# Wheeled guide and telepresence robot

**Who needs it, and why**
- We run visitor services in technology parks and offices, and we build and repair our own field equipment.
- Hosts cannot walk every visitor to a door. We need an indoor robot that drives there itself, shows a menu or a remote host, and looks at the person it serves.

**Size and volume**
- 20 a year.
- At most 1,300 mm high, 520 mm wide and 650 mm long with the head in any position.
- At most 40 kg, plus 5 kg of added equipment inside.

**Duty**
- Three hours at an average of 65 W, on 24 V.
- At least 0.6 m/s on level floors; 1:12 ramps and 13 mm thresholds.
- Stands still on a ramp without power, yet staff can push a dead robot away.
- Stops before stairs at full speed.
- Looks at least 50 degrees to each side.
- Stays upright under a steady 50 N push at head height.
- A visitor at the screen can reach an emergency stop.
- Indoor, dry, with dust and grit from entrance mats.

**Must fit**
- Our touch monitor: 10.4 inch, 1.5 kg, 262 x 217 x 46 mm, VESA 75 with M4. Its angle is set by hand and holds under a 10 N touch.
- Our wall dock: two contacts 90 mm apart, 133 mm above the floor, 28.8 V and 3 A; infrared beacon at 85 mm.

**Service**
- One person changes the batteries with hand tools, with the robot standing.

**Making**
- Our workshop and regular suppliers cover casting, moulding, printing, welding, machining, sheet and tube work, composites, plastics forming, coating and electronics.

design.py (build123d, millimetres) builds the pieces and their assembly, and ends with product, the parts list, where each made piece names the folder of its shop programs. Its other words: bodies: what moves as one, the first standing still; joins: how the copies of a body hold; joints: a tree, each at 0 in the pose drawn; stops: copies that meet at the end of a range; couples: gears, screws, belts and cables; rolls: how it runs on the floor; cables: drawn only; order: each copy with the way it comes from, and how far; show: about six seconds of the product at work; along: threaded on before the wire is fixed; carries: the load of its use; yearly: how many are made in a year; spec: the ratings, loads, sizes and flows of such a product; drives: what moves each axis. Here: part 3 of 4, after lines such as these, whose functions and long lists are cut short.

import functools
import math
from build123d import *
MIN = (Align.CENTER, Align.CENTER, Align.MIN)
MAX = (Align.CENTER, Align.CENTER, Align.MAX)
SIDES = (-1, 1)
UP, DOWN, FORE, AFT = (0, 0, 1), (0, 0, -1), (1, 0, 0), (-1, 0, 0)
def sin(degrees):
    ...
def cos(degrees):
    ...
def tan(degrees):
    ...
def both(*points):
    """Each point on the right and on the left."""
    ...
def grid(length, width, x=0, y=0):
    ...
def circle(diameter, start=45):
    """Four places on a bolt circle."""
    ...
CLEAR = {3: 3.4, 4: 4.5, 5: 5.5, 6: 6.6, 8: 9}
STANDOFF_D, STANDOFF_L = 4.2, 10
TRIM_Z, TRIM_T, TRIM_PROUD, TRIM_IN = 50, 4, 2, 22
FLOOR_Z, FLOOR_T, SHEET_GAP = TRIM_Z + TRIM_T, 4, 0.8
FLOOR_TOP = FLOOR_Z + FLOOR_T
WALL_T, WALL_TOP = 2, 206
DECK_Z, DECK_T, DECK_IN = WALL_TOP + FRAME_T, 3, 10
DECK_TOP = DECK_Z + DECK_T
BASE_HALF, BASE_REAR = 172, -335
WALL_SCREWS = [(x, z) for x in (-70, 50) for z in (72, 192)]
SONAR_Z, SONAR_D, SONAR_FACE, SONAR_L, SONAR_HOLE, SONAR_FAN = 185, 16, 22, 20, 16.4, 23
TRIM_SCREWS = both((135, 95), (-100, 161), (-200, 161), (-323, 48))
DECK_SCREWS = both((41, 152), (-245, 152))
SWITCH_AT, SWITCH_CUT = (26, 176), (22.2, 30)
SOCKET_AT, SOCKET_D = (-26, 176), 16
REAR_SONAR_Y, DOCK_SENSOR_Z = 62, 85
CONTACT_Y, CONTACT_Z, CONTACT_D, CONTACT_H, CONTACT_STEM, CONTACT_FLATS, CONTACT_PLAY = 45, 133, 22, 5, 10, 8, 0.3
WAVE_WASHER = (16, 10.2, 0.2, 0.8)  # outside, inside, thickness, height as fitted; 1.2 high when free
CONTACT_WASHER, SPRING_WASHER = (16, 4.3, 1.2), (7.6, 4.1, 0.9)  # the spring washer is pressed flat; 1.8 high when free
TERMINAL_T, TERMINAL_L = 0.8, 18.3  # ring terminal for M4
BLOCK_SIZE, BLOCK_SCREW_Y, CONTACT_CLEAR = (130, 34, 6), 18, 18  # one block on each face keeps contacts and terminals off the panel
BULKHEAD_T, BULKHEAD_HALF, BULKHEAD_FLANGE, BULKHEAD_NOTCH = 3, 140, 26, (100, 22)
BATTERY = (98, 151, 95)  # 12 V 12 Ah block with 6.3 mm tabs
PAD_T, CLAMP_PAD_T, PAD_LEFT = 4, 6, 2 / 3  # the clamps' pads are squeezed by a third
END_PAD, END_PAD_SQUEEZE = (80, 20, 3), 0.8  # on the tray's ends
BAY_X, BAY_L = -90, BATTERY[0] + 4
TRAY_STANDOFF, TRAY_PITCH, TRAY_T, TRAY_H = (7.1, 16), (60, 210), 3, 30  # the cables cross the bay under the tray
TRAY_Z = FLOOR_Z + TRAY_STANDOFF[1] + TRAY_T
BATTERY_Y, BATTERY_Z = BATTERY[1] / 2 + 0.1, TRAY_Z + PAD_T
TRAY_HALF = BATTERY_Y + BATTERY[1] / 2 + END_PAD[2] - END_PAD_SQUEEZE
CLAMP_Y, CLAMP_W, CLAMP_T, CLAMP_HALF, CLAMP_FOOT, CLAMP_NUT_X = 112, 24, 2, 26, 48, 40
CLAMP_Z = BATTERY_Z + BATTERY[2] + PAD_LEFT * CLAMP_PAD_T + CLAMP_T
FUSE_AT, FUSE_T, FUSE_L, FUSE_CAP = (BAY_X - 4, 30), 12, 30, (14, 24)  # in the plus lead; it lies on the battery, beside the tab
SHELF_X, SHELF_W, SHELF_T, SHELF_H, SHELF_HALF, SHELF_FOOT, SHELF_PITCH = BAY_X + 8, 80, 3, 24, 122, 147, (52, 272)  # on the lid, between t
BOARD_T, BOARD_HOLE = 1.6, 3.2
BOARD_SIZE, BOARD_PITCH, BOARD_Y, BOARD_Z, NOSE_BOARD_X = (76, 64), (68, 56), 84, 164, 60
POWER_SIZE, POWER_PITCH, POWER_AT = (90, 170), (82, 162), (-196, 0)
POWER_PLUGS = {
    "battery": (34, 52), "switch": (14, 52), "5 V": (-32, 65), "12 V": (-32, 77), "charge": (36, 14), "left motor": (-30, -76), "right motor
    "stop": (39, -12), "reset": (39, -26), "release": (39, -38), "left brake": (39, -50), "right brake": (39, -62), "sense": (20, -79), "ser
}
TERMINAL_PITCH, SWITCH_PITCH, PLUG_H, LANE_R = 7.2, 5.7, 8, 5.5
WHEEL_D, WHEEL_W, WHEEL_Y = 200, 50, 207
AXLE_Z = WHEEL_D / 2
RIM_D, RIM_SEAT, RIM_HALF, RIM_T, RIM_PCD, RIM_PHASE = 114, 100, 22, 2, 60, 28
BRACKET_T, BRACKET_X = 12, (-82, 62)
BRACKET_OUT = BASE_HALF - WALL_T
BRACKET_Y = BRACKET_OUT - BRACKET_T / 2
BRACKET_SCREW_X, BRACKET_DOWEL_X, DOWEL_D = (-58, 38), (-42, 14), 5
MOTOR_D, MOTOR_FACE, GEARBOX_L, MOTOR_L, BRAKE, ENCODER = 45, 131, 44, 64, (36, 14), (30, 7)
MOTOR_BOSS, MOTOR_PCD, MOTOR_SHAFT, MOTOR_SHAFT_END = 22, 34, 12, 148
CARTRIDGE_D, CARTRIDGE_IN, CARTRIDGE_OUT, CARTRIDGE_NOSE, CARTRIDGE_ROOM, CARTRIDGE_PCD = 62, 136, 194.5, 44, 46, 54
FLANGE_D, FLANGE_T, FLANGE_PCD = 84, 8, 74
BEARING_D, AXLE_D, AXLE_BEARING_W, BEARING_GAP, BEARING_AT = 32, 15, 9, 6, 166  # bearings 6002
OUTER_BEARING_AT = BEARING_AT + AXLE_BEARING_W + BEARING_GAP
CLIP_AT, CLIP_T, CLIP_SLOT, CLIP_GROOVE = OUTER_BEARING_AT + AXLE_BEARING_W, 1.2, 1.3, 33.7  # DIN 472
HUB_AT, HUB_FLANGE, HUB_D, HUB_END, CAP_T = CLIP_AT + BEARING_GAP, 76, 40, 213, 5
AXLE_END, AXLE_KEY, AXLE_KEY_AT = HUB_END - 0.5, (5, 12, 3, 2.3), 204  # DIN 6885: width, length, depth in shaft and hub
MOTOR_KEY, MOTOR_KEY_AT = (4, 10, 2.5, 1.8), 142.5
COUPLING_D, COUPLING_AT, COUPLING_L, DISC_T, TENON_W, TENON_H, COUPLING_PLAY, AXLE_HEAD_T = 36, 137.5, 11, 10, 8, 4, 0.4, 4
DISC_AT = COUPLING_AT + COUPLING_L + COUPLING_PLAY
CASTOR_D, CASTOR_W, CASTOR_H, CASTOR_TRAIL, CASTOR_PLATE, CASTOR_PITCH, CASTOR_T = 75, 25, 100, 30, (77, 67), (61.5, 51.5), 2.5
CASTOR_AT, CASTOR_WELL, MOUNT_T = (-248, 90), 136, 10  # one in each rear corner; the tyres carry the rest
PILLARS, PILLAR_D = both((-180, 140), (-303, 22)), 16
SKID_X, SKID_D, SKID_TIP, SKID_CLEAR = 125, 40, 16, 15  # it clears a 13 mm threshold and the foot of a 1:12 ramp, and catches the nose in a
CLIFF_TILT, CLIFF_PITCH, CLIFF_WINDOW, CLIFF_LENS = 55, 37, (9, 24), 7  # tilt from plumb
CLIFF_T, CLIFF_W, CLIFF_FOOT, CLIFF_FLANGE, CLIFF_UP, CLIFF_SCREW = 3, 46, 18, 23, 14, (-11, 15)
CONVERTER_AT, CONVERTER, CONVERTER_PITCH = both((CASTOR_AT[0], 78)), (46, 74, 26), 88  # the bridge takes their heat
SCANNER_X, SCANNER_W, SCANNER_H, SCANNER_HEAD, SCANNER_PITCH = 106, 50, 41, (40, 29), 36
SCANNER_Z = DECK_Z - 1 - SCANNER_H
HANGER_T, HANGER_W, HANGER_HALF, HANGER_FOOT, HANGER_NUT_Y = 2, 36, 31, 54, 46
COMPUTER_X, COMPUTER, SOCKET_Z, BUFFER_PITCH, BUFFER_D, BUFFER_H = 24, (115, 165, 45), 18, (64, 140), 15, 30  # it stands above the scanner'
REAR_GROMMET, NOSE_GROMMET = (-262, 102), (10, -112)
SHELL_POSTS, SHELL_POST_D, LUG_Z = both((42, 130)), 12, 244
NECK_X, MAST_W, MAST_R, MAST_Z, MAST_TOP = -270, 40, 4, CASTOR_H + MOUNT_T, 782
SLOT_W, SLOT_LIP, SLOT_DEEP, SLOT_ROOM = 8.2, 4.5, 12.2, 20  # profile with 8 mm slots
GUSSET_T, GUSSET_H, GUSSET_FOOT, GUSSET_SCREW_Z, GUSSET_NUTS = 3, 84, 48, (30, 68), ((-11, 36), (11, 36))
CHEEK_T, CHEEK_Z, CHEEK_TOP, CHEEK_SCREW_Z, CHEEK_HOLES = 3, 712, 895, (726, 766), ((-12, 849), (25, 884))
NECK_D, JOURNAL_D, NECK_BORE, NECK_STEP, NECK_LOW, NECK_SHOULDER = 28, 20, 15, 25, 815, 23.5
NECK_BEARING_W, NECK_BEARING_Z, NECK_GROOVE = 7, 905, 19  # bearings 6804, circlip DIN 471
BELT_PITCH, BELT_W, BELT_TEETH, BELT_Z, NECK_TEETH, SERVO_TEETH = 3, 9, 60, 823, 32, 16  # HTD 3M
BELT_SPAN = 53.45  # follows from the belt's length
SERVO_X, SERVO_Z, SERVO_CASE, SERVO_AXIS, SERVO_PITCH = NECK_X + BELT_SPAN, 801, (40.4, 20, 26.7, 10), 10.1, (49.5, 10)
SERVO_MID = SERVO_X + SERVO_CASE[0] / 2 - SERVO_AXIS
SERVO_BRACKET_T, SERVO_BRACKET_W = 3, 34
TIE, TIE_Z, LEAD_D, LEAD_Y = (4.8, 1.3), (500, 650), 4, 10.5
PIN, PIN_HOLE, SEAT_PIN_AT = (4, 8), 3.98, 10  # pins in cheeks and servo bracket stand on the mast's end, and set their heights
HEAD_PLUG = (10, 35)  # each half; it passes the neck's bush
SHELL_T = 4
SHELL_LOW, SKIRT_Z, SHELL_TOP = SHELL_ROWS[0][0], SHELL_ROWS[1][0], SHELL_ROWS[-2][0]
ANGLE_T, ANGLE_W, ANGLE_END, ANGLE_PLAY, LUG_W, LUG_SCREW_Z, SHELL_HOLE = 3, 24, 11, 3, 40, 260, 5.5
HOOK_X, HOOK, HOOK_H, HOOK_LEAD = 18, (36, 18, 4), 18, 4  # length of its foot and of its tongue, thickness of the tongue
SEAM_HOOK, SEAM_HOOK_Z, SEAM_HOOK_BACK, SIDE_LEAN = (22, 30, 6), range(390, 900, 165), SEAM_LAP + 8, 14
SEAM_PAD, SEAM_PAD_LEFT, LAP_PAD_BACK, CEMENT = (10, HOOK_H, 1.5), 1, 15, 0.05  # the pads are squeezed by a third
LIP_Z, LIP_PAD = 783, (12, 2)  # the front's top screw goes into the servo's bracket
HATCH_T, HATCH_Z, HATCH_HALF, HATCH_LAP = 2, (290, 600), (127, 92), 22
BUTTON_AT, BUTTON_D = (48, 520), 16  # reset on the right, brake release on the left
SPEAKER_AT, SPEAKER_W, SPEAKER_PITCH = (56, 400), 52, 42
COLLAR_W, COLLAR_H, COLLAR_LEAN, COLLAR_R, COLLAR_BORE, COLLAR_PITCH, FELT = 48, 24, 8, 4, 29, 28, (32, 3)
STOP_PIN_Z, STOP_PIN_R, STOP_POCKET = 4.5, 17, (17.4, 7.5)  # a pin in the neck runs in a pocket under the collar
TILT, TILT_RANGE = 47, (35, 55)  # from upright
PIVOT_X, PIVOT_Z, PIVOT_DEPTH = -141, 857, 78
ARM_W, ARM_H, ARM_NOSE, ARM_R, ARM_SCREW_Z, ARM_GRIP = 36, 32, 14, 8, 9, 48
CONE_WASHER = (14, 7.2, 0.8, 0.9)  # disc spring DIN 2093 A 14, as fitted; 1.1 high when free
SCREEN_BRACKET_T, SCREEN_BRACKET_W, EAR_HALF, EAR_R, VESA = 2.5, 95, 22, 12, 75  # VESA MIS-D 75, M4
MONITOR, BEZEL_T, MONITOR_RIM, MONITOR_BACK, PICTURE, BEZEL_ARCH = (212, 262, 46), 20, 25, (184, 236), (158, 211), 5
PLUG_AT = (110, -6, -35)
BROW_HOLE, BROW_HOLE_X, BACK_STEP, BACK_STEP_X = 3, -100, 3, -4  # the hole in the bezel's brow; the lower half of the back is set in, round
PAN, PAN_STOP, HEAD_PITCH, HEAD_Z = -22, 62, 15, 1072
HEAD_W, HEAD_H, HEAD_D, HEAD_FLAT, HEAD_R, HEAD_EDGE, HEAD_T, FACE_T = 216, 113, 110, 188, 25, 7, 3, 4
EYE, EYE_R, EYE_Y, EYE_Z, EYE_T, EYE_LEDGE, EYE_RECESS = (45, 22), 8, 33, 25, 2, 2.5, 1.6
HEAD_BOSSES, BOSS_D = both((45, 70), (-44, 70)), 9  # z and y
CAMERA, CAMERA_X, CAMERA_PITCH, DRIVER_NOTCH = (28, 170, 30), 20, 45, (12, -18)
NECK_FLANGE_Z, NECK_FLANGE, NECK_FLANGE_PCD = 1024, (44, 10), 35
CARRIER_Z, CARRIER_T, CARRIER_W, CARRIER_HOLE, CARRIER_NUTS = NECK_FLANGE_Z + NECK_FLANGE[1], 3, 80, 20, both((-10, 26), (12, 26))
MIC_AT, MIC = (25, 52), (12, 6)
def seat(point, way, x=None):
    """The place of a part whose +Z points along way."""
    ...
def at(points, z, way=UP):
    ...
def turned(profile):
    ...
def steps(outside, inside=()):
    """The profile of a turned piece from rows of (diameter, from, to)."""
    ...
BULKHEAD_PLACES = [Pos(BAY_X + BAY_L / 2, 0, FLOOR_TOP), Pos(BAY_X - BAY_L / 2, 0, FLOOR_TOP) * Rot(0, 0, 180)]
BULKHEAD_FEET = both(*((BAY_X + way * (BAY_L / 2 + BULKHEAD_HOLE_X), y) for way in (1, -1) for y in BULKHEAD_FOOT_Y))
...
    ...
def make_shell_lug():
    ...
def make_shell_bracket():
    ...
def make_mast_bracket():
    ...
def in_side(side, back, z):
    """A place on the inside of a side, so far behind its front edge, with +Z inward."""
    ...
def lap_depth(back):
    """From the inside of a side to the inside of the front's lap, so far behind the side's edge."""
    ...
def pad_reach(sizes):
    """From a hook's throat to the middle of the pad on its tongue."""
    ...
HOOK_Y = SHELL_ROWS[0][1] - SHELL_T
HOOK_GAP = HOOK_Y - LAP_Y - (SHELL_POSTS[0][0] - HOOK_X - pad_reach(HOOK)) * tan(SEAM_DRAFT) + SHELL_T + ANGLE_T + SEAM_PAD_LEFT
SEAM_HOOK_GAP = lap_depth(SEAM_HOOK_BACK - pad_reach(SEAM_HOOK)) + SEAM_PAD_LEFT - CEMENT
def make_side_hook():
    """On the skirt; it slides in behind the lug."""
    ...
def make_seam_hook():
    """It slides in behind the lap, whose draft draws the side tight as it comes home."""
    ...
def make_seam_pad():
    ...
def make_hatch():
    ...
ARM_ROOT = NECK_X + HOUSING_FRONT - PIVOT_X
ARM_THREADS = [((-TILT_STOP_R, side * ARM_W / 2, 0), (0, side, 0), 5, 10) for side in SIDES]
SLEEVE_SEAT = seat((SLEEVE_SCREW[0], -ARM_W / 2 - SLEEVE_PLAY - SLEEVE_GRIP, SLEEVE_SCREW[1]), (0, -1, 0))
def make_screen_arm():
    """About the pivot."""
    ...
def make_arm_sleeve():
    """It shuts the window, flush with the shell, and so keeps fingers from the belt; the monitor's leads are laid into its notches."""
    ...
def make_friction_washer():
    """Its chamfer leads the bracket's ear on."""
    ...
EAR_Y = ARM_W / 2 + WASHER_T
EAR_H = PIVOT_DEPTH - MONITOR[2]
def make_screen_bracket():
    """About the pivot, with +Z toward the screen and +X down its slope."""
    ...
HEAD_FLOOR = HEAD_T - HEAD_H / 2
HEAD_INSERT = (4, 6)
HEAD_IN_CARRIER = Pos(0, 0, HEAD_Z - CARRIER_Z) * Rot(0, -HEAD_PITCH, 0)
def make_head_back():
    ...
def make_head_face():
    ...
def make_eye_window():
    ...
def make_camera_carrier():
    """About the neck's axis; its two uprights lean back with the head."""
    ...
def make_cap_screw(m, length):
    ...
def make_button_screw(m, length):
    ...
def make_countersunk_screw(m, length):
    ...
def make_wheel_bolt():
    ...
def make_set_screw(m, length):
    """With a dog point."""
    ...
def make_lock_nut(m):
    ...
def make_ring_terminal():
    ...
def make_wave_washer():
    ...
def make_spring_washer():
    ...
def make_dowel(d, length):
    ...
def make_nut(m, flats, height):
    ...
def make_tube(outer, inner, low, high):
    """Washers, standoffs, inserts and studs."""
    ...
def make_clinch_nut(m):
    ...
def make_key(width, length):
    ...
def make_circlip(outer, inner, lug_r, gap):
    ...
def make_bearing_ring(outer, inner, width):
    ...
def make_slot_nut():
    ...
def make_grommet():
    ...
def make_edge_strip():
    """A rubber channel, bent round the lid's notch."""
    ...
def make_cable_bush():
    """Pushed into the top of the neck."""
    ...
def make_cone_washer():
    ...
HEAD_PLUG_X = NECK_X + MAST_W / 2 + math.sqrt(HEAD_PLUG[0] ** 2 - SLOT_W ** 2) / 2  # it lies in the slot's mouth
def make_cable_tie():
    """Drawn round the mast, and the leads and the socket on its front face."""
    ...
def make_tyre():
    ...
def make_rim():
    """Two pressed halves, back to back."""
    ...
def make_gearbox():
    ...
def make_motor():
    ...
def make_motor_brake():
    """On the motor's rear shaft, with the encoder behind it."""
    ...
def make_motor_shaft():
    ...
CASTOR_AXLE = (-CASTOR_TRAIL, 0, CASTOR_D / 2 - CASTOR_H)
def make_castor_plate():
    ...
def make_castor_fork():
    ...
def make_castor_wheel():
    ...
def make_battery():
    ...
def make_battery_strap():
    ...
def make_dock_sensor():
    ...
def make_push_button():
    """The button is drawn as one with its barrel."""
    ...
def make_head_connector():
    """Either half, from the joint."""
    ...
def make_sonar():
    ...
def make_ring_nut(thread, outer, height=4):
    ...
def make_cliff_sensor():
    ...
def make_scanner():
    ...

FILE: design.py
def make_computer():
    length, width, height = COMPUTER
    with BuildPart() as computer:
        Box(*COMPUTER, align=MIN)
        with Locations((0, 0, height)):  # cooling fins
            with GridLocations(0, 10, 1, 15):
                Box(length, 6, 8, align=MAX, mode=Mode.SUBTRACT)
        with Locations(*(seat((length / 2, y, SOCKET_Z), FORE, UP) for y in range(-60, 61, 20))):  # sockets
            Box(6, 13, 2, align=MAX, mode=Mode.SUBTRACT)
        with Locations(*at(grid(*BUFFER_PITCH), 0, DOWN)):
            Hole(4 / 2, 12)
    return computer.part


def make_buffer():
    with BuildPart() as buffer:
        add(turned([(0, 0), (BUFFER_D / 2, 0), (BUFFER_D / 2, BUFFER_H), (2, BUFFER_H), (2, BUFFER_H + 10), (0, BUFFER_H + 10)]))
        Cylinder(4 / 2, 6, align=MIN, mode=Mode.SUBTRACT)
    return buffer.part


def make_converter():
    with BuildPart() as converter:
        Box(*CONVERTER, align=MIN)
        with Locations((0, 0, CONVERTER[2])):
            with GridLocations(7, 0, 6, 1):
                Box(4, CONVERTER[1], 6, align=MAX, mode=Mode.SUBTRACT)
        with BuildSketch():
            SlotCenterToCenter(CONVERTER_PITCH, 14, rotation=90)
            with GridLocations(0, CONVERTER_PITCH, 1, 2):
                Circle(CLEAR[4] / 2, mode=Mode.SUBTRACT)
        extrude(amount=3)
    return converter.part


def make_main_switch():
    width, height = SWITCH_CUT
    with BuildPart() as switch:
        Box(width + 3, height + 3, 2, align=MIN)
        Box(width - 0.2, height - 0.2, 20, align=MAX)
        with BuildSketch(Plane.YZ):
            Polygon((-12, 2), (12, 2), (12, 8), (0, 4), (-12, 3), align=None)
            with Locations((0, -WALL_T)):  # catches
                Trapezoid(height + 1, 6, 84, rotation=180, align=(Align.CENTER, Align.MIN))
        extrude(amount=8, both=True)
        with Locations((0, 0, -20)):
            with GridLocations(0, 12, 1, 2):
                Box(6.3, 0.8, 8, align=MAX)
    return switch.part


def make_fuse_holder():
    """On its side: the lead runs through it along Y, and its cap pulls off toward +X."""
    with BuildPart() as holder:
        with BuildSketch():
            RectangleRounded(FUSE_T, FUSE_L, 2)
            RectangleRounded(FUSE_T / 2 + FUSE_CAP[0], FUSE_CAP[1], 3, align=(Align.MIN, Align.CENTER))
        extrude(amount=FUSE_T)
    return holder.part


def make_charge_socket():
    with BuildPart() as socket:
        add(turned(steps([(SOCKET_D - 3, -16, -11), (SOCKET_D, -11, 0), (SOCKET_D + 3, 0, 2), (SOCKET_D - 0.5, 2, 7)])))
        with Locations((0, 0, 7)):
            Hole(6, 6)
            with GridLocations(6, 0, 2, 1):
                Cylinder(1, 6, align=MAX)
    return socket.part


def make_stop_body():
    with BuildPart() as body:
        add(turned(steps([(22, -47, 0), (29.5, 0, 11)])))
        with Locations((0, 0, 11)):
            Hole(9.2, 6)
    return body.part


def make_stop_contacts():
    """The blocks of both channels, drawn as one."""
    with BuildPart() as contacts:
        with Locations((0, 0, -19)):
            Box(38, 28, 28, align=MAX)
            Hole(11)
    return contacts.part


def make_stop_head():
    with BuildPart() as head:
        add(turned([(0, 10.2), (9, 10.2), (9, 20), (20, 20), (20, 39), (0, 39)]))
        fillet(head.edges().group_by(Axis.Z)[-1], 9)
    return head.part


def make_speaker():
    with BuildPart() as speaker:
        with BuildSketch():
            RectangleRounded(SPEAKER_W, SPEAKER_W, 5)
            with GridLocations(SPEAKER_PITCH, SPEAKER_PITCH, 2, 2):
                Circle(CLEAR[3] / 2, mode=Mode.SUBTRACT)
        extrude(amount=-2)
        add(turned([(0, -32), (20, -32), (20, -18), (14, -18), (23, -2), (0, -2)]))
        Cone(6, 22, 10, align=MAX, mode=Mode.SUBTRACT)
    return speaker.part


SERVO_TOP, SERVO_SPLINE, SERVO_EAR = SERVO_CASE[3] + 1.6, 5.9, 2.5


def make_servo_case():
    length, width, down, up = SERVO_CASE
    with BuildPart() as case:
        with Locations((SERVO_MID - SERVO_X, 0, -down)):
            Box(length, width, down + up, align=MIN)
        with BuildSketch():
            with Locations((SERVO_MID - SERVO_X, 0)):
                RectangleRounded(SERVO_PITCH[0] + 6, width, 1.5)
                with GridLocations(*SERVO_PITCH, 2, 2):
                    Circle(2.2, mode=Mode.SUBTRACT)
        extrude(amount=SERVO_EAR)
        Cylinder(6.5, SERVO_TOP, align=MIN)
        with Locations((0, 0, SERVO_TOP)):
            Hole(SERVO_SPLINE / 2 + 0.2, 2)
    return case.part


def make_servo_output():
    with BuildPart() as output:
        add(make_tube(SERVO_SPLINE, 0, SERVO_TOP - 2, SERVO_TOP + 3.8))
        with Locations((0, 0, SERVO_TOP + 3.8)):
            Hole(3 / 2, 5.3)
    return output.part


BELT_LAND, BELT_BACK, BELT_TOOTH = 0.38, 0.8, ((0.35, 1.15), (0.8, 0.7), (1, 0))
PULLEY_SCREW_WAYS = [Vector(way).rotate(Axis.Z, PAN) for way in SET_SCREW_WAYS]
SERVO_PULLEY_LOW = SERVO_Z + SERVO_TOP + 0.5 - BELT_Z


def pitch_radius(teeth):
    return teeth * BELT_PITCH / (2 * math.pi)


BELT_LEAN = math.asin((pitch_radius(NECK_TEETH) - pitch_radius(SERVO_TEETH)) / BELT_SPAN)
BELT_RUN = BELT_SPAN * math.cos(BELT_LEAN)


def on_belt(s, out):
    """The point that lies s along the belt, clockwise from where it leaves the neck's pulley, and out from its pitch line."""
    large, small, a = pitch_radius(NECK_TEETH), pitch_radius(SERVO_TEETH), BELT_LEAN
    wrap = small * (math.pi - 2 * a)
    if s < BELT_RUN:
        return (large + out) * math.sin(a) + s * math.cos(a), (large + out) * math.cos(a) - s * math.sin(a)
    if s < BELT_RUN + wrap:
        t = math.pi / 2 - a - (s - BELT_RUN) / small
        return BELT_SPAN + (small + out) * math.cos(t), (small + out) * math.sin(t)
    if s < 2 * BELT_RUN + wrap:
        x, y = on_belt(2 * BELT_RUN + wrap - s - 1e-9, out)
        return x, -y
    t = a - math.pi / 2 - (s - 2 * BELT_RUN - wrap) / large
    return (large + out) * math.cos(t), (large + out) * math.sin(t)


def make_belt():
    tooth = [(-u, depth) for u, depth in BELT_TOOTH[::-1]] + list(BELT_TOOTH)
    with BuildPart() as belt:
        with BuildSketch():
            Circle(pitch_radius(NECK_TEETH) + BELT_BACK)
            with Locations((BELT_SPAN, 0)):
                Circle(pitch_radius(SERVO_TEETH) + BELT_BACK)
            make_hull()
            inside = [on_belt((k + 0.5) * BELT_PITCH + u, -BELT_LAND - depth) for k in range(BELT_TEETH) for u, depth in tooth]
            Polygon(*inside[::-1], align=None, mode=Mode.SUBTRACT)
        extrude(amount=BELT_W / 2, both=True)
    return belt.part


def toothed(teeth, meshed):
    """A flanged pulley about the belt's middle, with a groove at the given point."""
    r = pitch_radius(teeth) - BELT_LAND
    with BuildPart(mode=Mode.PRIVATE) as pulley:
        with BuildSketch():
            Circle(r)
            with PolarLocations(r, teeth, math.degrees(math.atan2(meshed[1], meshed[0]))):
                SlotOverall(2.6, 2, mode=Mode.SUBTRACT)
        extrude(amount=PULLEY_FACE / 2, both=True)
        with Locations(*((0, 0, side * (PULLEY_FACE + 1) / 2) for side in SIDES)):
            Cylinder(r + 2, 1)
    return pulley.part


def make_neck_pulley():
    with BuildPart() as pulley:
        add(toothed(NECK_TEETH, on_belt((BELT_TEETH - 5.5) * BELT_PITCH, 0)))
        add(make_tube(PULLEY_HUB_D, 0, PULLEY_FACE / 2 + 1, PULLEY_FACE / 2 + 1 + PULLEY_HUB))
        Hole(JOURNAL_D / 2 + 0.01)
        with Locations(*(seat((0, 0, PULLEY_SCREW_Z), way) for way in PULLEY_SCREW_WAYS)):
            Cylinder(4 / 2, PULLEY_HUB_D, align=MIN, mode=Mode.SUBTRACT)
    return pulley.part


def make_servo_pulley():
    x, y = on_belt(21.5 * BELT_PITCH, 0)
    with BuildPart() as pulley:
        add(toothed(SERVO_TEETH, (x - BELT_SPAN, y)))
        add(make_tube(12, 0, SERVO_PULLEY_LOW, -PULLEY_FACE / 2))
        add(make_tube(SERVO_SPLINE, 0, SERVO_PULLEY_LOW, SERVO_PULLEY_LOW + 3.3), mode=Mode.SUBTRACT)
        Hole(CLEAR[3] / 2)
    return pulley.part


def make_monitor_bezel():
    height, width, _ = MONITOR
    with BuildPart() as bezel:
        with BuildSketch(Plane.XY.offset(-BEZEL_T)) as plan:
            with BuildLine():
                Polyline((BEZEL_ARCH - height / 2, -width / 2), (height / 2, -width / 2), (height / 2, width / 2), (BEZEL_ARCH - height / 2, width / 2))
                ThreePointArc((BEZEL_ARCH - height / 2, width / 2), (-height / 2 - BEZEL_ARCH, 0), (BEZEL_ARCH - height / 2, -width / 2))
            make_face()
            fillet(plan.vertices(), 4)
        extrude(amount=BEZEL_T, dir=UP)
        with BuildSketch(Plane.YZ):  # the sides roll off
            with BuildLine():
                edge = PICTURE[1] / 2 + 5
                Line((-edge, 0), (edge, 0))
                for side in SIDES:
                    TangentArc((side * edge, 0), (side * (width / 2 + 1), -9), tangent=(side, 0))
                Polyline((-width / 2 - 1, -9), (-width / 2 - 1, -BEZEL_T / 2 - 2), (width / 2 + 1, -BEZEL_T / 2 - 2), (width / 2 + 1, -9))
            make_face()
        extrude(amount=height, both=True, mode=Mode.INTERSECT)
        with BuildSketch():
            Rectangle(PICTURE[0] + 6, PICTURE[1] + 6)
        with BuildSketch(Plane.XY.offset(-4)):
            Rectangle(*PICTURE)
        loft(mode=Mode.SUBTRACT)
        with Locations((0, 0, -4)):
            Box(PICTURE[0] + 11, PICTURE[1] + 11, BEZEL_T, align=MAX, mode=Mode.SUBTRACT)
        with Locations((BROW_HOLE_X, 0)):
            Hole(BROW_HOLE / 2, 4)
    return bezel.part


def make_monitor_glass():
    with BuildPart() as glass:
        with Locations((0, 0, -4)):
            Box(PICTURE[0] + 8, PICTURE[1] + 8, BEZEL_T / 2 - 2, align=MAX)
    return glass.part


def make_monitor_case():
    height, width, depth = MONITOR
    with BuildPart() as case:
        with BuildSketch(Plane.XY.offset(-BEZEL_T / 2 - 2)):
            RectangleRounded(height, width, 4)
        extrude(amount=BEZEL_T / 2 + 2 - MONITOR_RIM)
        with BuildSketch(Plane.XY.offset(-MONITOR_RIM)):
            RectangleRounded(MONITOR_BACK[0] + 6, MONITOR_BACK[1] + 6, 10)
        with BuildSketch(Plane.XY.offset(-depth)):
            RectangleRounded(*MONITOR_BACK, 8)
        loft()
        with BuildSketch(Plane.XY.offset(-depth)):
            with Locations((BACK_STEP_X, 0)):
                Rectangle(height, width, align=(Align.MIN, Align.CENTER))
            RectangleRounded(SCREEN_BRACKET_W + 10, SCREEN_BRACKET_W + 10, 8, mode=Mode.SUBTRACT)
        extrude(amount=BACK_STEP, mode=Mode.SUBTRACT)
        with Locations(*at(grid(VESA, VESA), -depth, DOWN)):
            Hole(4 / 2, 8)
        with Locations((MONITOR_BACK[0] / 2, *PLUG_AT[1:])):
            Box(16, 10, 10, mode=Mode.SUBTRACT)
    return case.part


def make_monitor_plug():
    with BuildPart() as plug:
        Box(17, 34, 16)
        fillet(plug.edges(), 3)
        Box(PLUG_AT[0] - MONITOR_BACK[0] / 2 + 8, 10.04, 10.04, align=(Align.MAX, Align.CENTER, Align.CENTER))
    return plug.part


def make_camera():
    depth, width, height = CAMERA
    with BuildPart() as camera:
        with BuildSketch(Plane.YZ):
            RectangleRounded(width, height, 8)
        extrude(amount=depth)
        with Locations(*(seat((depth, y, 0), FORE) for y in (-EYE_Y, EYE_Y - 10, EYE_Y + 10))):  # projector, colour and infrared lenses
            Cylinder(6, 2.5, align=MIN)
        with Locations(*(seat((0, side * CAMERA_PITCH / 2, 0), AFT) for side in SIDES)):
            Hole(3 / 2, 7)
    return camera.part


# Places

DRIVES = [seat((0, 0, AXLE_Z), (0, side, 0), (-side, 0, 0)) for side in SIDES]
CASTORS = [Pos(x, y, CASTOR_H) for x, y in both(CASTOR_AT)]
PIVOT = Pos(PIVOT_X, 0, PIVOT_Z) * Rot(0, 90 - TILT, 0)
SCREEN = PIVOT * Pos(0, 0, PIVOT_DEPTH)
CARRIER = Pos(NECK_X, 0, CARRIER_Z) * Rot(0, 0, PAN)
HEAD = CARRIER * HEAD_IN_CARRIER
RIGHT_BOARD, CONTROL_BOARD, LEFT_BOARD, REAR_BOARD = (
    BULKHEAD_PLACES[end] * seat((STANDOFF_L, k * BOARD_Y, BOARD_Z - FLOOR_TOP), FORE, (0, 1, 0)) for end, k in ((0, -1), (0, 0), (0, 1), (1, 0))
)
NOSE_BOARD = Pos(NOSE_BOARD_X, 0, FLOOR_Z + STANDOFF_L) * Rot(0, 0, -90)
POWER_BOARD = Pos(*POWER_AT, DECK_Z + STANDOFF_L)
BOARD_HOLES = [
    *(board * Pos(x, y) for board in (RIGHT_BOARD, CONTROL_BOARD, LEFT_BOARD, REAR_BOARD, NOSE_BOARD) for x, y in BOARD_FIXINGS),
    *(POWER_BOARD * Pos(x, y) for x, y in POWER_FIXINGS),
]
COMPUTER_Z = DECK_TOP + BUFFER_H
PANEL = seat((BASE_REAR - WALL_T, 0, 0), FORE, (0, 1, 0))
CLIFFS = [Pos(0, 0, FLOOR_TOP) * place for place in FLOOR_CLIFFS] + [PANEL * Pos(0, 0, WALL_T) * place for place in PANEL_CLIFFS]
BATTERIES = [Pos(BAY_X, side * BATTERY_Y, BATTERY_Z) * Rot(0, 0, 90 - 90 * side) for side in SIDES]
FUSE = Pos(*FUSE_AT, BATTERY_Z + BATTERY[2])
SIDE_HOOKS = [seat((HOOK_X, side * HOOK_Y, LUG_SCREW_Z), (0, -side, 0), FORE) for side in SIDES]
SEAM_HOOKS = [in_side(side, SEAM_HOOK_BACK, z) * Pos(0, 0, CEMENT) for side in SIDES for z in SEAM_HOOK_Z]
SEAM_PADS = [  # on the hooks' tongues, then on the laps
    *(place * seat((pad_reach(sizes), 0, gap), DOWN, FORE) for places, sizes, gap in ((SIDE_HOOKS, HOOK, HOOK_GAP), (SEAM_HOOKS, SEAM_HOOK, SEAM_HOOK_GAP)) for place in places),
    *(in_side(side, LAP_PAD_BACK, z) * seat((0, 0, lap_depth(LAP_PAD_BACK) - SHELL_T), DOWN, FORE) for side in SIDES for z in SEAM_HOOK_Z),
]
HEAD_SOCKET = Pos(HEAD_PLUG_X, 0, TIE_Z[0] + HEAD_PLUG[1] / 2)


def on_drives(station, points=((0, 0),), inward=False):
    return [drive * Pos(x, y, station) * Rot(180 * inward, 0, 0) for drive in DRIVES for x, y in points]


def on_panel(y, z, out=0):
    return seat((BASE_REAR - WALL_T - out, y, z), AFT, (0, 1, 0))


def on_mast(z, way, out):
    return seat(Vector(NECK_X, 0, z) + Vector(way) * (MAST_W / 2 + out), way, UP)


def on_pivot(side, y):
    return seat((PIVOT_X, side * y, PIVOT_Z), (0, side, 0))

def raised(places, height, flip=False):
    return [place * Pos(0, 0, height) * Rot(180 * flip, 0, 0) for place in places]


MAST_FIXINGS = [  # height, face, thickness of what is clamped
    *((DECK_TOP + z, (0, side, 0), GUSSET_T) for z in GUSSET_SCREW_Z for side in SIDES),
    *((z, (0, side, 0), CHEEK_T) for z in CHEEK_SCREW_Z for side in SIDES),
    *((z, FORE, SERVO_BRACKET_T) for z in CHEEK_SCREW_Z),
    *((MAST_BRACKET_Z, (0, side, 0), ANGLE_T) for side in SIDES),
]
EAR_OUT = EAR_Y + SCREEN_BRACKET_T
BLOCK_SEATS = [on_panel(side * BLOCK_SCREW_Y, CONTACT_Z) for side in SIDES]
CONTACT_SEATS = [on_panel(side * CONTACT_Y, CONTACT_Z) for side in SIDES]
REAR_SONARS, DOCK_SENSOR = [on_panel(side * REAR_SONAR_Y, SONAR_Z) for side in SIDES], on_panel(0, DOCK_SENSOR_Z)
STEM_ENDS = [seat((BASE_REAR - WALL_T - BLOCK_SIZE[2] + STEM_L, side * CONTACT_Y, CONTACT_Z), FORE, UP) for side in SIDES]
TERMINALS = raised(STEM_ENDS, CONTACT_WASHER[2])
HEAD_BOSS_SEATS, CARRIER_SEATS = ([HEAD * seat((-HEAD_D / 2, y, z), AFT) for z, y in points] for points in (HEAD_BOSSES, CARRIER_NUTS))
NUT_SAG = 0.3  # a ring nut rides on the nose's curve

SEATS = {  # the small parts that go in along their own -Z
    "Foot screw": at(BULKHEAD_FEET, FLOOR_Z, DOWN),
    "Foot nut": at(BULKHEAD_FEET, FLOOR_TOP + BULKHEAD_T),
    "Trim screw": at(TRIM_SCREWS, TRIM_Z, DOWN),
    "Bracket screw": at(BRACKET_SCREWS, FLOOR_Z, DOWN),
    "Post screw": at(REAR_POSTS, FLOOR_Z, DOWN) + at(SHELL_POSTS, DECK_Z, DOWN),
    "Pillar screw": at(PILLARS, FLOOR_Z, DOWN),
    "Bridge screw": at(PILLARS, MAST_Z),
    "Skid screw": at([(SKID_X, 0)], FLOOR_TOP),
    "Castor screw": [place * seat((x, y, -CASTOR_T), DOWN) for place in CASTORS for x, y in grid(*CASTOR_PITCH)],
    "Tray standoff": at(TRAY_SCREWS, FLOOR_Z),
    "Tray screw": at(TRAY_SCREWS, TRAY_Z),
    "End pad": [seat((BAY_X, side * TRAY_HALF, TRAY_Z + TRAY_H - END_PAD[1] / 2 - 2), (0, -side, 0), FORE) for side in SIDES],
    "Clamp screw": at(CLAMP_SCREWS, DECK_TOP),
    "Clamp nut": at(CLAMP_SCREWS, DECK_Z - CLAMP_T, DOWN),
    "Lid screw": at(LID_SCREWS, DECK_TOP),
    "Lid nut": at(LID_SCREWS, DECK_Z - BULKHEAD_T, DOWN),
    "Shelf screw": at(SHELF_SCREWS, DECK_TOP + SHELF_T),
    "Shelf nut": at(SHELF_SCREWS, DECK_Z, DOWN),
    "Cliff screw": [place * CLIFF_SEAT * Pos(0, side * CLIFF_PITCH / 2, 2) for place in CLIFFS for side in SIDES]
    + [place * seat((x, y, -WALL_T), DOWN) for place in CLIFFS[4:] for x, y in both(CLIFF_SCREW)],
    "Cliff bracket screw": at(cliff_screws(FLOOR_CLIFFS), FLOOR_Z, DOWN),
    "Wall screw": [seat((x, side * BASE_HALF, z), (0, side, 0)) for side in SIDES for x, z in WALL_SCREWS],
    "Panel screw": [on_panel(y, z) for y, z in PANEL_SCREWS],
    "Block screw": raised(BLOCK_SEATS, BLOCK_SIZE[2]),
    "Block nut": raised(BLOCK_SEATS, -WALL_T - BLOCK_SIZE[2], True),
    "Wave washer": raised(STEM_ENDS, -WAVE_WASHER[3]),
    "Contact washer": STEM_ENDS,
    "Ring terminal": TERMINALS,
    "Spring washer": raised(TERMINALS, TERMINAL_T),
    "Contact screw": raised(TERMINALS, TERMINAL_T + SPRING_WASHER[2]),
    "Frame screw": at(BRACKET_SCREWS + REAR_POSTS, DECK_Z),
    "Deck screw": at(DECK_SCREWS + BULKHEAD_SCREWS, DECK_TOP) + at(GUSSET_SCREWS, DECK_TOP + GUSSET_T) + at(SHELL_BRACKET_SCREWS, DECK_TOP + ANGLE_T),
    "Deck nut": at(BULKHEAD_SCREWS, DECK_Z - BULKHEAD_T, DOWN) + at(GUSSET_SCREWS + SHELL_BRACKET_SCREWS, DECK_Z, DOWN),
    "Frame nut": at(DECK_SCREWS, WALL_TOP, DOWN),
    "Standoff": raised(BOARD_HOLES, -STANDOFF_L),
    "Board screw": raised(BOARD_HOLES, BOARD_T),
    "Grommet": at([*both(REAR_GROMMET), NOSE_GROMMET], DECK_TOP),
    "Converter screw": at(CONVERTER_SCREWS, MAST_Z + 3),
    "Buffer screw": at(BUFFERS, DECK_Z, DOWN),
    "Scanner screw": at(both((SCANNER_X, SCANNER_PITCH / 2)), SCANNER_Z - HANGER_T, DOWN) + at(HANGER_SCREWS, DECK_TOP),
    "Scanner nut": at(HANGER_SCREWS, DECK_Z - HANGER_T, DOWN),
    "Gearbox screw": on_drives(CARTRIDGE_IN + 1, circle(MOTOR_PCD)),
    "Motor plate screw": on_drives(MOTOR_FACE, circle(CARTRIDGE_PCD, 0), True),
    "Cartridge screw": on_drives(BRACKET_OUT + FLANGE_T, circle(FLANGE_PCD)),
    "Hub screw": on_drives(HUB_END + CAP_T),  # the key carries the torque
    "Wheel bolt": on_drives(WHEEL_Y + RIM_T, circle(RIM_PCD, RIM_PHASE)),
    "Slot screw": [on_mast(*fixing) for fixing in MAST_FIXINGS],
    "Cheek screw": [seat((NECK_X + x, side * (MAST_W / 2 + CHEEK_T), z), (0, side, 0)) for x, z in CHEEK_HOLES for side in SIDES],
    "Servo washer": at(SERVO_SCREWS, SERVO_Z + SERVO_EAR),
    "Servo screw": at(SERVO_SCREWS, SERVO_Z + SERVO_EAR + 0.5),
    "Pulley set screw": [Pos(NECK_X, 0, BELT_Z + PULLEY_SCREW_Z) * seat(Vector(way) * (JOURNAL_D / 2 + 6), way) for way in PULLEY_SCREW_WAYS],
    "Flange set screw": [CARRIER * Pos(0, 0, -NECK_FLANGE[1] / 2) * seat(Vector(way) * (NECK_STEP / 2 + 8), way) for way in SET_SCREW_WAYS],
    "Seat pin": [
        *(seat((NECK_X + SEAT_PIN_AT, side * (MAST_W / 2 + CHEEK_T - PIN[1]), SEAT_PIN_Z), (0, side, 0)) for side in SIDES),
        seat((NECK_X + MAST_W / 2 + SERVO_BRACKET_T - PIN[1], SEAT_PIN_AT, SEAT_PIN_Z), FORE),
    ],
    "Stop pin": [Pos(NECK_X, 0, SHELL_TOP + STOP_PIN_Z) * Rot(0, 0, PAN) * seat((STOP_PIN_R - PIN[1], 0, 0), FORE)],
    "Lug washer": at(SHELL_POSTS, LUG_Z + ANGLE_T),
    "Lug screw": at(SHELL_POSTS, LUG_Z + ANGLE_T + 1),
    "Lap screw": LAP_SEATS,
    "Shell nut": raised(LAP_SEATS + BACK_SEATS, -SHELL_T - ANGLE_T, True),
    "Shell washer": [*BACK_SEATS, LIP],
    "Shell screw": raised([*BACK_SEATS, LIP], 0.8),
    "Seam pad": SEAM_PADS,
    "Collar screw": at(grid(COLLAR_PITCH, COLLAR_PITCH, NECK_X), SHELL_TOP + COLLAR_H),
    "Hatch insert": HATCH_SEATS,
    "Hatch screw": raised(HATCH_SEATS, HATCH_T),
    "Speaker stud": raised(SPEAKER_STUDS, HATCH_T, True),
    "Speaker nut": raised(SPEAKER_STUDS, -2, True),
    "Arm screw": [seat((PIVOT_X + ARM_ROOT + ARM_GRIP, 0, PIVOT_Z + way * ARM_SCREW_Z), FORE) for way in SIDES],
    "Sleeve screw": [SLEEVE_SEAT],
    "Monitor screw": [PIVOT * seat((x, y, EAR_H - SCREEN_BRACKET_T), DOWN) for x, y in grid(VESA, VESA)],
    "Friction washer": [on_pivot(side, ARM_W / 2) for side in SIDES],
    "Tilt stop screw": [Pos(PIVOT_X, 0, PIVOT_Z) * seat(point, way) for point, way, _, _ in ARM_THREADS],
    "Carrier screw": [CARRIER * Pos(x, y, CARRIER_T) for x, y in circle(NECK_FLANGE_PCD, 0)],
    "Camera screw": [HEAD * seat((CAMERA_X - CARRIER_T, side * CAMERA_PITCH / 2, EYE_Z), AFT) for side in SIDES],
    "Carrier nut": raised(CARRIER_SEATS, -HEAD_T - CARRIER_T, True),
    "Head insert": raised(HEAD_BOSS_SEATS, -HEAD_T),
    "Head screw": CARRIER_SEATS + HEAD_BOSS_SEATS,
    "Sonar": SONARS + REAR_SONARS,
    "Push button": raised(BUTTONS, HATCH_T),
}
SCREWS = {  # standard, thread, length; those that go into metal are set with medium thread-locker, except at the charging contacts
    "Trim screw": ("ISO7380", 4, 8), "Bracket screw": ("ISO7380", 6, 16), "Post screw": ("ISO7380", 5, 12), "Pillar screw": ("ISO7380", 6, 16),
    "Castor screw": ("ISO7380", 8, 12), "Bridge screw": ("ISO4762", 6, 20), "Tray screw": ("ISO7380", 5, 12), "Clamp screw": ("ISO7380", 4, 8),
    "Skid screw": ("ISO7380", 8, 20), "Lid screw": ("ISO7380", 5, 10), "Shelf screw": ("ISO7380", 5, 10), "Cliff bracket screw": ("ISO7380", 3, 8), "Lap screw": ("ISO10642", 4, 10), "Shell screw": ("ISO7380", 4, 12),
    "Cliff screw": ("ISO7380", 3, 5), "Wall screw": ("ISO7380", 4, 10), "Panel screw": ("ISO7380", 4, 12), "Block screw": ("ISO7380", 4, 20),
    "Contact screw": ("ISO4762", 4, 10), "Frame screw": ("ISO10642", 4, 12), "Deck screw": ("ISO7380", 5, 10), "Board screw": ("ISO7380", 3, 6),
    "Converter screw": ("ISO4762", 4, 10), "Buffer screw": ("ISO4762", 4, 8), "Scanner screw": ("ISO7380", 3, 8), "Gearbox screw": ("ISO10642", 4, 12),
    "Motor plate screw": ("ISO4762", 4, 12), "Cartridge screw": ("ISO4762", 5, 16), "Hub screw": ("ISO10642", 6, 16), "Slot screw": ("ISO7380", 5, 12),
    "Cheek screw": ("ISO7380", 5, 12), "Servo screw": ("ISO7380", 3, 6), "Lug screw": ("ISO4762", 5, 12), "Collar screw": ("ISO4762", 3, 30),
    "Hatch screw": ("ISO7380", 4, 6), "Arm screw": ("ISO4762", 5, 60), "Monitor screw": ("ISO4762", 4, 8), "Carrier screw": ("ISO4762", 3, 8),
    "Camera screw": ("ISO4762", 3, 8), "Head screw": ("ISO7380", 3, 8), "Mast screw": ("ISO10642", 8, 25), "Pivot bolt": ("ISO4762", 6, 55),
    "Servo pulley screw": ("ISO4762", 3, 16), "Foot screw": ("ISO7380", 5, 10), "Tilt stop screw": ("ISO4762", 5, 8), "Sleeve screw": ("ISO7380", 4, 16),
}


def screws(name, places=None):
    standard, m, length = SCREWS[name]
    shape = {"ISO4762": make_cap_screw, "ISO7380": make_button_screw, "ISO10642": make_countersunk_screw}[standard](m, length)
    return copies(shape, places or SEATS[name])


def copies(shape, places):
    return [place * shape for place in places]


if __name__ == "__main__":
    assembly = Compound(children=[
        Pos(0, 0, FLOOR_Z) * make_floor_plate(),  # Floor plate-1
        Pos(0, 0, TRIM_Z) * make_edge_trim(),  # Edge trim-1
        Pos() * make_base_wall(),  # Base wall-1
        Pos() * make_left_wall(),  # Left wall-1
        Pos() * make_right_wall(),  # Right wall-1
        Pos(0, 0, WALL_TOP) * make_top_frame(),  # Top frame-1
        Pos(0, 0, DECK_Z) * make_deck(),  # Deck-1
        Pos(0, 0, DECK_Z) * make_nose_deck(),  # Nose deck-1
        Pos(0, 0, DECK_Z) * make_battery_lid(),  # Battery lid-1
        Pos(0, 0, DECK_Z) * make_edge_strip(),  # Edge strip-1
        Pos(SHELF_X, 0, DECK_TOP) * make_equipment_shelf(),  # Equipment shelf-1
        *copies(make_rear_post(), [Pos(x, y, FLOOR_TOP) for x, y in REAR_POSTS]),  # Rear post
        PANEL * make_rear_panel(),  # Rear panel-1
        *copies(make_contact_block(), [on_panel(0, CONTACT_Z, out) for out in (0, -WALL_T - BLOCK_SIZE[2])]),  # Contact block
        *copies(make_charging_contact(), raised(CONTACT_SEATS, BLOCK_SIZE[2])),  # Charging contact
        *copies(make_wave_washer(), SEATS["Wave washer"]),  # Wave washer
        *copies(make_tube(*CONTACT_WASHER[:2], 0, CONTACT_WASHER[2]), SEATS["Contact washer"]),  # Contact washer
        *copies(make_ring_terminal(), SEATS["Ring terminal"]),  # Ring terminal
        *copies(make_spring_washer(), SEATS["Spring washer"]),  # Spring washer
        on_panel(*SWITCH_AT) * make_main_switch(),  # Main switch-1
        FUSE * make_fuse_holder(),  # Fuse holder-1
        on_panel(*SOCKET_AT) * make_charge_socket(),  # Charge socket-1
        on_panel(*SOCKET_AT, -WALL_T) * make_ring_nut(SONAR_D, SONAR_D + 5),  # Charge socket nut-1
        *copies(make_sonar(), SEATS["Sonar"]),  # Sonar
        *copies(make_ring_nut(SONAR_D, SONAR_D + 5), raised(SONARS[:3], -WALL_T - NUT_SAG) + raised(SONARS[3:] + REAR_SONARS, -WALL_T)),  # Sonar nut
        DOCK_SENSOR * make_dock_sensor(),  # Dock sensor-1
        DOCK_SENSOR * Pos(0, 0, -WALL_T) * make_ring_nut(SONAR_D, SONAR_D + 5),  # Dock sensor nut-1
        *copies(make_cliff_bracket(), CLIFFS),  # Cliff bracket
        *copies(make_cliff_sensor(), [place * CLIFF_SEAT for place in CLIFFS]),  # Cliff sensor
        *copies(make_bulkhead(), BULKHEAD_PLACES),  # Bulkhead
        Pos(BAY_X, 0, TRAY_Z) * make_battery_tray(),  # Battery tray-1
        Pos(BAY_X, 0, TRAY_Z) * make_tray_pad(),  # Tray pad-1
        *copies(make_end_pad(), SEATS["End pad"]),  # End pad
        *copies(make_battery(), BATTERIES),  # Battery
        *copies(make_battery_strap(), BATTERIES),  # Battery strap
        *copies(make_clamp_pad(), [Pos(BAY_X, side * CLAMP_Y, CLAMP_Z - CLAMP_T - CLAMP_PAD_T) for side in SIDES]),  # Clamp pad
        *copies(make_battery_clamp(), [Pos(BAY_X, side * CLAMP_Y, CLAMP_Z) for side in SIDES]),  # Battery clamp
        *copies(make_motor_board(), [RIGHT_BOARD, LEFT_BOARD]),  # Motor board
        *copies(make_sonar_board(), [REAR_BOARD, NOSE_BOARD]),  # Sonar board
        CONTROL_BOARD * make_control_board(),  # Control board-1
        POWER_BOARD * make_power_board(),  # Power board-1
        *copies(make_drive_bracket(), [seat((0, side * BRACKET_Y - BRACKET_T / 2, AXLE_Z), (0, -1, 0), FORE) for side in SIDES]),  # Drive bracket
        *copies(make_dowel(DOWEL_D, DOWEL_L), at(BRACKET_DOWELS, FLOOR_TOP + DOWEL_DEPTH - DOWEL_L - 0.5)),  # Dowel
        *copies(make_cartridge(), DRIVES),  # Cartridge
        *copies(make_motor_plate(), on_drives(MOTOR_FACE)),  # Motor plate
        *copies(make_gearbox(), on_drives(MOTOR_FACE)),  # Gearbox
        *copies(make_motor(), on_drives(MOTOR_FACE)),  # Motor
        *copies(make_motor_brake(), on_drives(MOTOR_FACE)),  # Motor brake
        *copies(make_motor_shaft(), on_drives(MOTOR_FACE)),  # Gearbox shaft
        *copies(make_key(*MOTOR_KEY[:2]), [drive * seat((MOTOR_SHAFT / 2 - MOTOR_KEY[2], 0, MOTOR_KEY_AT), FORE, UP) for drive in DRIVES]),  # Motor key
        *copies(make_coupling_hub(), on_drives(COUPLING_AT)),  # Coupling hub
        *copies(make_coupling_disc(), on_drives(DISC_AT)),  # Coupling disc
        *copies(make_stub_axle(), DRIVES),  # Stub axle
        *copies(make_bearing_ring(20.4, AXLE_D, AXLE_BEARING_W), [place for drive in DRIVES for place in (drive * Pos(0, 0, BEARING_AT), drive * Pos(0, 0, OUTER_BEARING_AT))]),  # Axle bearing inner ring
        *copies(make_bearing_ring(BEARING_D, 21, AXLE_BEARING_W), [place for drive in DRIVES for place in (drive * Pos(0, 0, BEARING_AT), drive * Pos(0, 0, OUTER_BEARING_AT))]),  # Axle bearing outer ring
        *copies(make_inner_spacer(), on_drives(OUTER_BEARING_AT - BEARING_GAP)),  # Inner spacer
        *copies(make_outer_spacer(), on_drives(OUTER_BEARING_AT - BEARING_GAP)),  # Outer spacer
        *copies(make_circlip(CLIP_GROOVE, CLIP_GROOVE - 6.4, 13.6, 6.6), on_drives(CLIP_AT)),  # Cartridge circlip
        *copies(make_hub_spacer(), on_drives(CLIP_AT)),  # Hub spacer
        *copies(make_key(*AXLE_KEY[:2]), [drive * seat((AXLE_D / 2 - AXLE_KEY[2], 0, AXLE_KEY_AT), FORE, UP) for drive in DRIVES]),  # Axle key
        *copies(make_wheel_hub(), on_drives(HUB_AT)),  # Wheel hub
        *copies(make_hub_cap(), on_drives(HUB_END)),  # Hub cap
        *copies(make_rim(), on_drives(WHEEL_Y)),  # Rim
        *copies(make_tyre(), on_drives(WHEEL_Y)),  # Tyre
        *copies(make_wheel_bolt(), SEATS["Wheel bolt"]),  # Wheel bolt
        *copies(make_castor_plate(), CASTORS),  # Castor plate
        *copies(make_castor_fork(), CASTORS),  # Castor fork
        *copies(make_castor_wheel(), [place * seat(CASTOR_AXLE, (0, 1, 0)) for place in CASTORS]),  # Castor wheel
        Pos(0, 0, CASTOR_H) * make_castor_bridge(),  # Castor bridge-1
        *copies(make_castor_pillar(), at(PILLARS, FLOOR_TOP)),  # Castor pillar
        Pos(SKID_X, 0, FLOOR_Z) * make_nose_skid(),  # Nose skid-1
        Pos(SCANNER_X, 0, SCANNER_Z) * make_scanner_bracket(),  # Scanner bracket-1
        Pos(SCANNER_X, 0, SCANNER_Z) * make_scanner(),  # Laser scanner-1
        Pos(COMPUTER_X, 0, COMPUTER_Z) * make_computer(),  # Computer-1
        *copies(make_buffer(), at(BUFFERS, DECK_TOP)),  # Computer mount
        Pos(*CONVERTER_AT[0], MAST_Z) * make_converter(),  # Converter 5 V-1
        Pos(*CONVERTER_AT[1], MAST_Z) * make_converter(),  # Converter 12 V-1
        *copies(make_shell_post(), at(SHELL_POSTS, DECK_TOP)),  # Shell post
        Pos(NECK_X, 0, MAST_Z) * make_mast(),  # Mast-1
        *copies(make_mast_gusset(), [Pos(NECK_X, side * MAST_W / 2, DECK_TOP) * Rot(0, 0, 90 - 90 * side) for side in SIDES]),  # Mast gusset
        *copies(make_cable_tie(), [Pos(NECK_X, 0, z) for z in TIE_Z]),  # Cable tie
        HEAD_SOCKET * Rot(180, 0, 0) * make_head_connector(),  # Head socket-1
        HEAD_SOCKET * make_head_connector(),  # Head plug-1
        *copies(make_slot_nut(), [on_mast(z, way, -SLOT_LIP) for z, way, _ in MAST_FIXINGS]),  # Slot nut
        *copies(make_cheek(), [seat((NECK_X, side * (MAST_W + CHEEK_T) / 2 + CHEEK_T / 2, 0), (0, -1, 0), FORE) for side in SIDES]),  # Cheek
        Pos(NECK_X, 0, SHELL_TOP) * make_neck_housing(),  # Neck housing-1
        Pos(NECK_X, 0, SHELL_TOP) * Rot(0, 0, PAN) * make_neck(),  # Neck-1
        *copies(make_dowel(*PIN), SEATS["Stop pin"]),  # Stop pin
        *copies(make_dowel(*PIN), SEATS["Seat pin"]),  # Seat pin
        *copies(make_bearing_ring(23.8, JOURNAL_D, NECK_BEARING_W), [Pos(NECK_X, 0, z) for z in (SHELL_TOP - NECK_BEARING_W, NECK_BEARING_Z)]),  # Neck bearing inner ring
        *copies(make_bearing_ring(BEARING_D, 24.4, NECK_BEARING_W), [Pos(NECK_X, 0, z) for z in (SHELL_TOP - NECK_BEARING_W, NECK_BEARING_Z)]),  # Neck bearing outer ring
        Pos(NECK_X, 0, NECK_BEARING_Z + NECK_BEARING_W) * make_neck_spacer(),  # Neck spacer-1
        Pos(NECK_X, 0, NECK_BEARING_Z - CLIP_T) * make_circlip(NECK_GROOVE + 4.6, NECK_GROOVE, 11.1, 3.6),  # Neck circlip-1
        Pos(NECK_X, 0, BELT_Z) * make_neck_pulley(),  # Neck pulley-1
        *copies(make_set_screw(4, 8), SEATS["Pulley set screw"]),  # Pulley set screw
        Pos(NECK_X + MAST_W / 2, 0, SERVO_Z) * make_servo_bracket(),  # Servo bracket-1
        Pos(SERVO_X, 0, SERVO_Z) * make_servo_case(),  # Servo-1
        Pos(SERVO_X, 0, SERVO_Z) * make_servo_output(),  # Servo output-1
        Pos(SERVO_X, 0, BELT_Z) * make_servo_pulley(),  # Servo pulley-1
        Pos(NECK_X, 0, BELT_Z) * make_belt(),  # Belt-1
        Pos() * make_shell(),  # Shell-1
        Pos() * make_left_side(),  # Left side-1
        Pos() * make_right_side(),  # Right side-1
        *copies(make_side_hook(), SIDE_HOOKS),  # Side hook
        *copies(make_seam_hook(), SEAM_HOOKS),  # Seam hook
        *copies(make_seam_pad(), SEATS["Seam pad"]),  # Seam pad
        *copies(make_shell_lug(), LUGS),  # Shell lug
        *copies(make_shell_bracket(), SHELL_BRACKETS),  # Shell bracket
        *copies(make_mast_bracket(), MAST_BRACKETS),  # Mast bracket
        LIP * make_tube(LIP_PAD[0], 4, -SHELL_T - LIP_PAD[1], -SHELL_T),  # Lip washer-1
        Pos(NECK_X, 0, SHELL_TOP) * make_collar(),  # Collar-1
        Pos(NECK_X, 0, SHELL_TOP + COLLAR_H - FELT[1]) * make_felt_ring(),  # Felt ring-1
        HATCH * make_hatch(),  # Hatch-1
        *copies(make_speaker(), SPEAKERS),  # Speaker
        *copies(make_push_button(), SEATS["Push button"]),  # Push button
        *copies(make_ring_nut(BUTTON_D, BUTTON_D + 5), BUTTONS),  # Push button nut
        STOP * make_stop_body(),  # Stop button body-1
        STOP * make_stop_head(),  # Stop button head-1
        STOP * Pos(0, 0, -SHELL_T) * make_ring_nut(22, 29, 6),  # Stop button nut-1
        STOP * make_stop_contacts(),  # Stop button contacts-1
        Pos(PIVOT_X, 0, PIVOT_Z) * make_screen_arm(),  # Screen arm-1
        Pos() * make_arm_sleeve(),  # Arm sleeve-1
        PIVOT * make_screen_bracket(),  # Screen bracket-1
        *copies(make_friction_washer(), SEATS["Friction washer"]),  # Friction washer
        *copies(make_cone_washer(), [on_pivot(side, EAR_OUT) for side in SIDES]),  # Cone washer
        on_pivot(1, EAR_OUT + CONE_WASHER[3]) * make_lock_nut(6),  # Pivot nut-1
        SCREEN * make_monitor_bezel(),  # Monitor bezel-1
        SCREEN * make_monitor_glass(),  # Monitor glass-1
        SCREEN * make_monitor_case(),  # Monitor case-1

        SCREEN * Pos(PLUG_AT) * make_monitor_plug(),  # Monitor plug-1
        CARRIER * Pos(0, 0, -NECK_FLANGE[1]) * make_neck_flange(),  # Neck flange-1
        *copies(make_set_screw(4, 10), SEATS["Flange set screw"]),  # Flange set screw
        CARRIER * make_camera_carrier(),  # Camera carrier-1
        CARRIER * Pos(0, 0, -0.5) * make_cable_bush(),  # Cable bush-1
        HEAD * Pos(CAMERA_X, 0, EYE_Z) * make_camera(),  # Depth camera-1
        HEAD * make_head_back(),  # Head back-1
        HEAD * make_head_face(),  # Head face-1
        *copies(make_eye_window(), [HEAD * seat((HEAD_D / 2 - EYE_RECESS - EYE_T, side * EYE_Y, EYE_Z), FORE, (0, 1, 0)) for side in SIDES]),  # Eye window
        HEAD * Pos(*MIC_AT, HEAD_FLOOR) * make_tube(MIC[0], 0, 0, MIC[1]),  # Microphone-1
        *copies(make_grommet(), SEATS["Grommet"]),  # Grommet
        *copies(make_clinch_nut(5), SEATS["Foot nut"]),  # Foot nut
        *copies(make_tube(STANDOFF_D, 3, 0, STANDOFF_L), SEATS["Standoff"]),  # Standoff
        *copies(make_clinch_nut(5), SEATS["Deck nut"]),  # Deck nut
        *copies(make_clinch_nut(5), SEATS["Frame nut"]),  # Frame nut
        *copies(make_clinch_nut(5), SEATS["Lid nut"]),  # Lid nut
        *copies(make_clinch_nut(5), SEATS["Shelf nut"]),  # Shelf nut
        *copies(make_tube(TRAY_STANDOFF[0], 5, 0, TRAY_STANDOFF[1]), SEATS["Tray standoff"]),  # Tray standoff
        *copies(make_clinch_nut(4), SEATS["Shell nut"]),  # Shell nut
        *copies(make_clinch_nut(4), SEATS["Clamp nut"]),  # Clamp nut
        *copies(make_lock_nut(4), SEATS["Block nut"]),  # Block nut
        *copies(make_clinch_nut(3), SEATS["Scanner nut"]),  # Scanner nut
        *copies(make_clinch_nut(3), SEATS["Carrier nut"]),  # Carrier nut
        *copies(make_tube(HATCH_INSERT_D, 4, -SHELL_T, 0), SEATS["Hatch insert"]),  # Hatch insert
        *copies(make_tube(HEAD_INSERT[0], 3, -HEAD_INSERT[1], 0), SEATS["Head insert"]),  # Head insert
        *copies(make_tube(3, 0, 0, 8), SEATS["Speaker stud"]),  # Speaker stud
        *copies(make_nut(3, 5.5, 2.4), SEATS["Speaker nut"]),  # Speaker nut
        *copies(make_tube(7, 3.2, 0, 0.5), SEATS["Servo washer"]),  # Servo washer
        *copies(make_tube(10, 5.3, 0, 1), SEATS["Lug washer"]),  # Lug washer
        *copies(make_tube(9, 4.3, 0, 0.8), SEATS["Shell washer"]),  # Shell washer
        *screws("Mast screw", [seat((NECK_X, 0, CASTOR_H), DOWN)]),  # Mast screw
        *screws("Pivot bolt", [on_pivot(-1, EAR_OUT + CONE_WASHER[3])]),  # Pivot bolt
        *screws("Servo pulley screw", [Pos(SERVO_X, 0, BELT_Z + PULLEY_FACE / 2 + 1)]),  # Servo pulley screw
        *screws("Foot screw"),  # Foot screw
        *screws("Trim screw"),  # Trim screw
        *screws("Bracket screw"),  # Bracket screw
        *screws("Post screw"),  # Post screw
        *screws("Pillar screw"),  # Pillar screw
        *screws("Castor screw"),  # Castor screw
        *screws("Bridge screw"),  # Bridge screw
        *screws("Skid screw"),  # Skid screw
        *screws("Lid screw"),  # Lid screw
        *screws("Shelf screw"),  # Shelf screw
        *screws("Cliff bracket screw"),  # Cliff bracket screw
        *screws("Lap screw"),  # Lap screw
        *screws("Shell screw"),  # Shell screw
        *screws("Tray screw"),  # Tray screw
        *screws("Clamp screw"),  # Clamp screw
        *screws("Cliff screw"),  # Cliff screw
        *screws("Wall screw"),  # Wall screw
        *screws("Panel screw"),  # Panel screw
        *screws("Block screw"),  # Block screw
        *screws("Contact screw"),  # Contact screw
        *screws("Frame screw"),  # Frame screw
        *screws("Deck screw"),  # Deck screw
        *screws("Board screw"),  # Board screw
        *screws("Converter screw"),  # Converter screw
        *screws("Buffer screw"),  # Buffer screw
        *screws("Scanner screw"),  # Scanner screw
        *screws("Gearbox screw"),  # Gearbox screw
        *screws("Motor plate screw"),  # Motor plate screw
        *screws("Cartridge screw"),  # Cartridge screw
        *screws("Hub screw"),  # Hub screw
        *screws("Slot screw"),  # Slot screw
        *screws("Cheek screw"),  # Cheek screw
        *screws("Servo screw"),  # Servo screw
        *screws("Lug screw"),  # Lug screw
        *screws("Collar screw"),  # Collar screw
        *screws("Hatch screw"),  # Hatch screw
        *screws("Arm screw"),  # Arm screw
        *screws("Sleeve screw"),  # Sleeve screw
        *screws("Tilt stop screw"),  # Tilt stop screw
        *screws("Monitor screw"),  # Monitor screw
        *screws("Carrier screw"),  # Carrier screw
        *screws("Camera screw"),  # Camera screw
        *screws("Head screw"),  # Head screw
    ])


# Cables

def cable(d, colour, *points, end=("frame", 0), radius=None):
    """A cable along a polyline with rounded corners; its last points may ride on another body."""
    points = [Vector(point) for point in points]
    legs = [b - a for a, b in zip(points, points[1:])]
    ways = [leg.normalized() for leg in legs]
    wanted = [0, *((radius or 4 * d) * tan(a.get_angle(b) / 2) for a, b in zip(ways, ways[1:])), 0]
    room = [0.97 * leg.length / max(a + b, 1e-6) for leg, a, b in zip(legs, wanted, wanted[1:])]
    through = []
    for k, point in enumerate(points):
        body = end[0] if k >= len(points) - end[1] else "frame"
        reach = wanted[k] * min(1, *room[max(k - 1, 0):k + 1])
        for way, sense in [(ways[j], sense) for j, sense in ((k - 1, -1), (k, 1)) if 0 <= j < len(ways)]:
            through.append([body, [round(v, 2) for v in point + way * reach * sense], [round(v, 4) for v in way]])
    return {"d": d, "finish": f"{colour} plastic", "through": through}


def spot(place, *point):
    return (place * Pos(*point)).position


def plug(board, where, out):
    """Straight into an upright socket, from out above the board."""
    return [spot(board, *where, out), spot(board, *where, PLUG_H)]


def lane(k, side=1):
    """Seven cables lie side by side in a grommet, one of them in the middle."""
    return Vector(side * cos(60 * k), sin(60 * k)) * (LANE_R if k else 0)


def in_grommet(point, k, *heights):
    return [(point[0] + lane(k).Y, point[1] + lane(k, math.copysign(1, point[1])).X, z) for z in heights]


def through_deck(side, k, *heights):
    return in_grommet((REAR_GROMMET[0], side * REAR_GROMMET[1]), k, *heights)


def from_power_board(name, z, shift=0):
    x, y = POWER_PLUGS[name]
    return plug(POWER_BOARD, (x + shift, y), z - POWER_BOARD.position.Z)[::-1]


def down_from(name, side, k, high, low):
    """From the power board through one of the rear deck's grommets."""
    return [*from_power_board(name, high), *through_deck(side, k, high, low)]
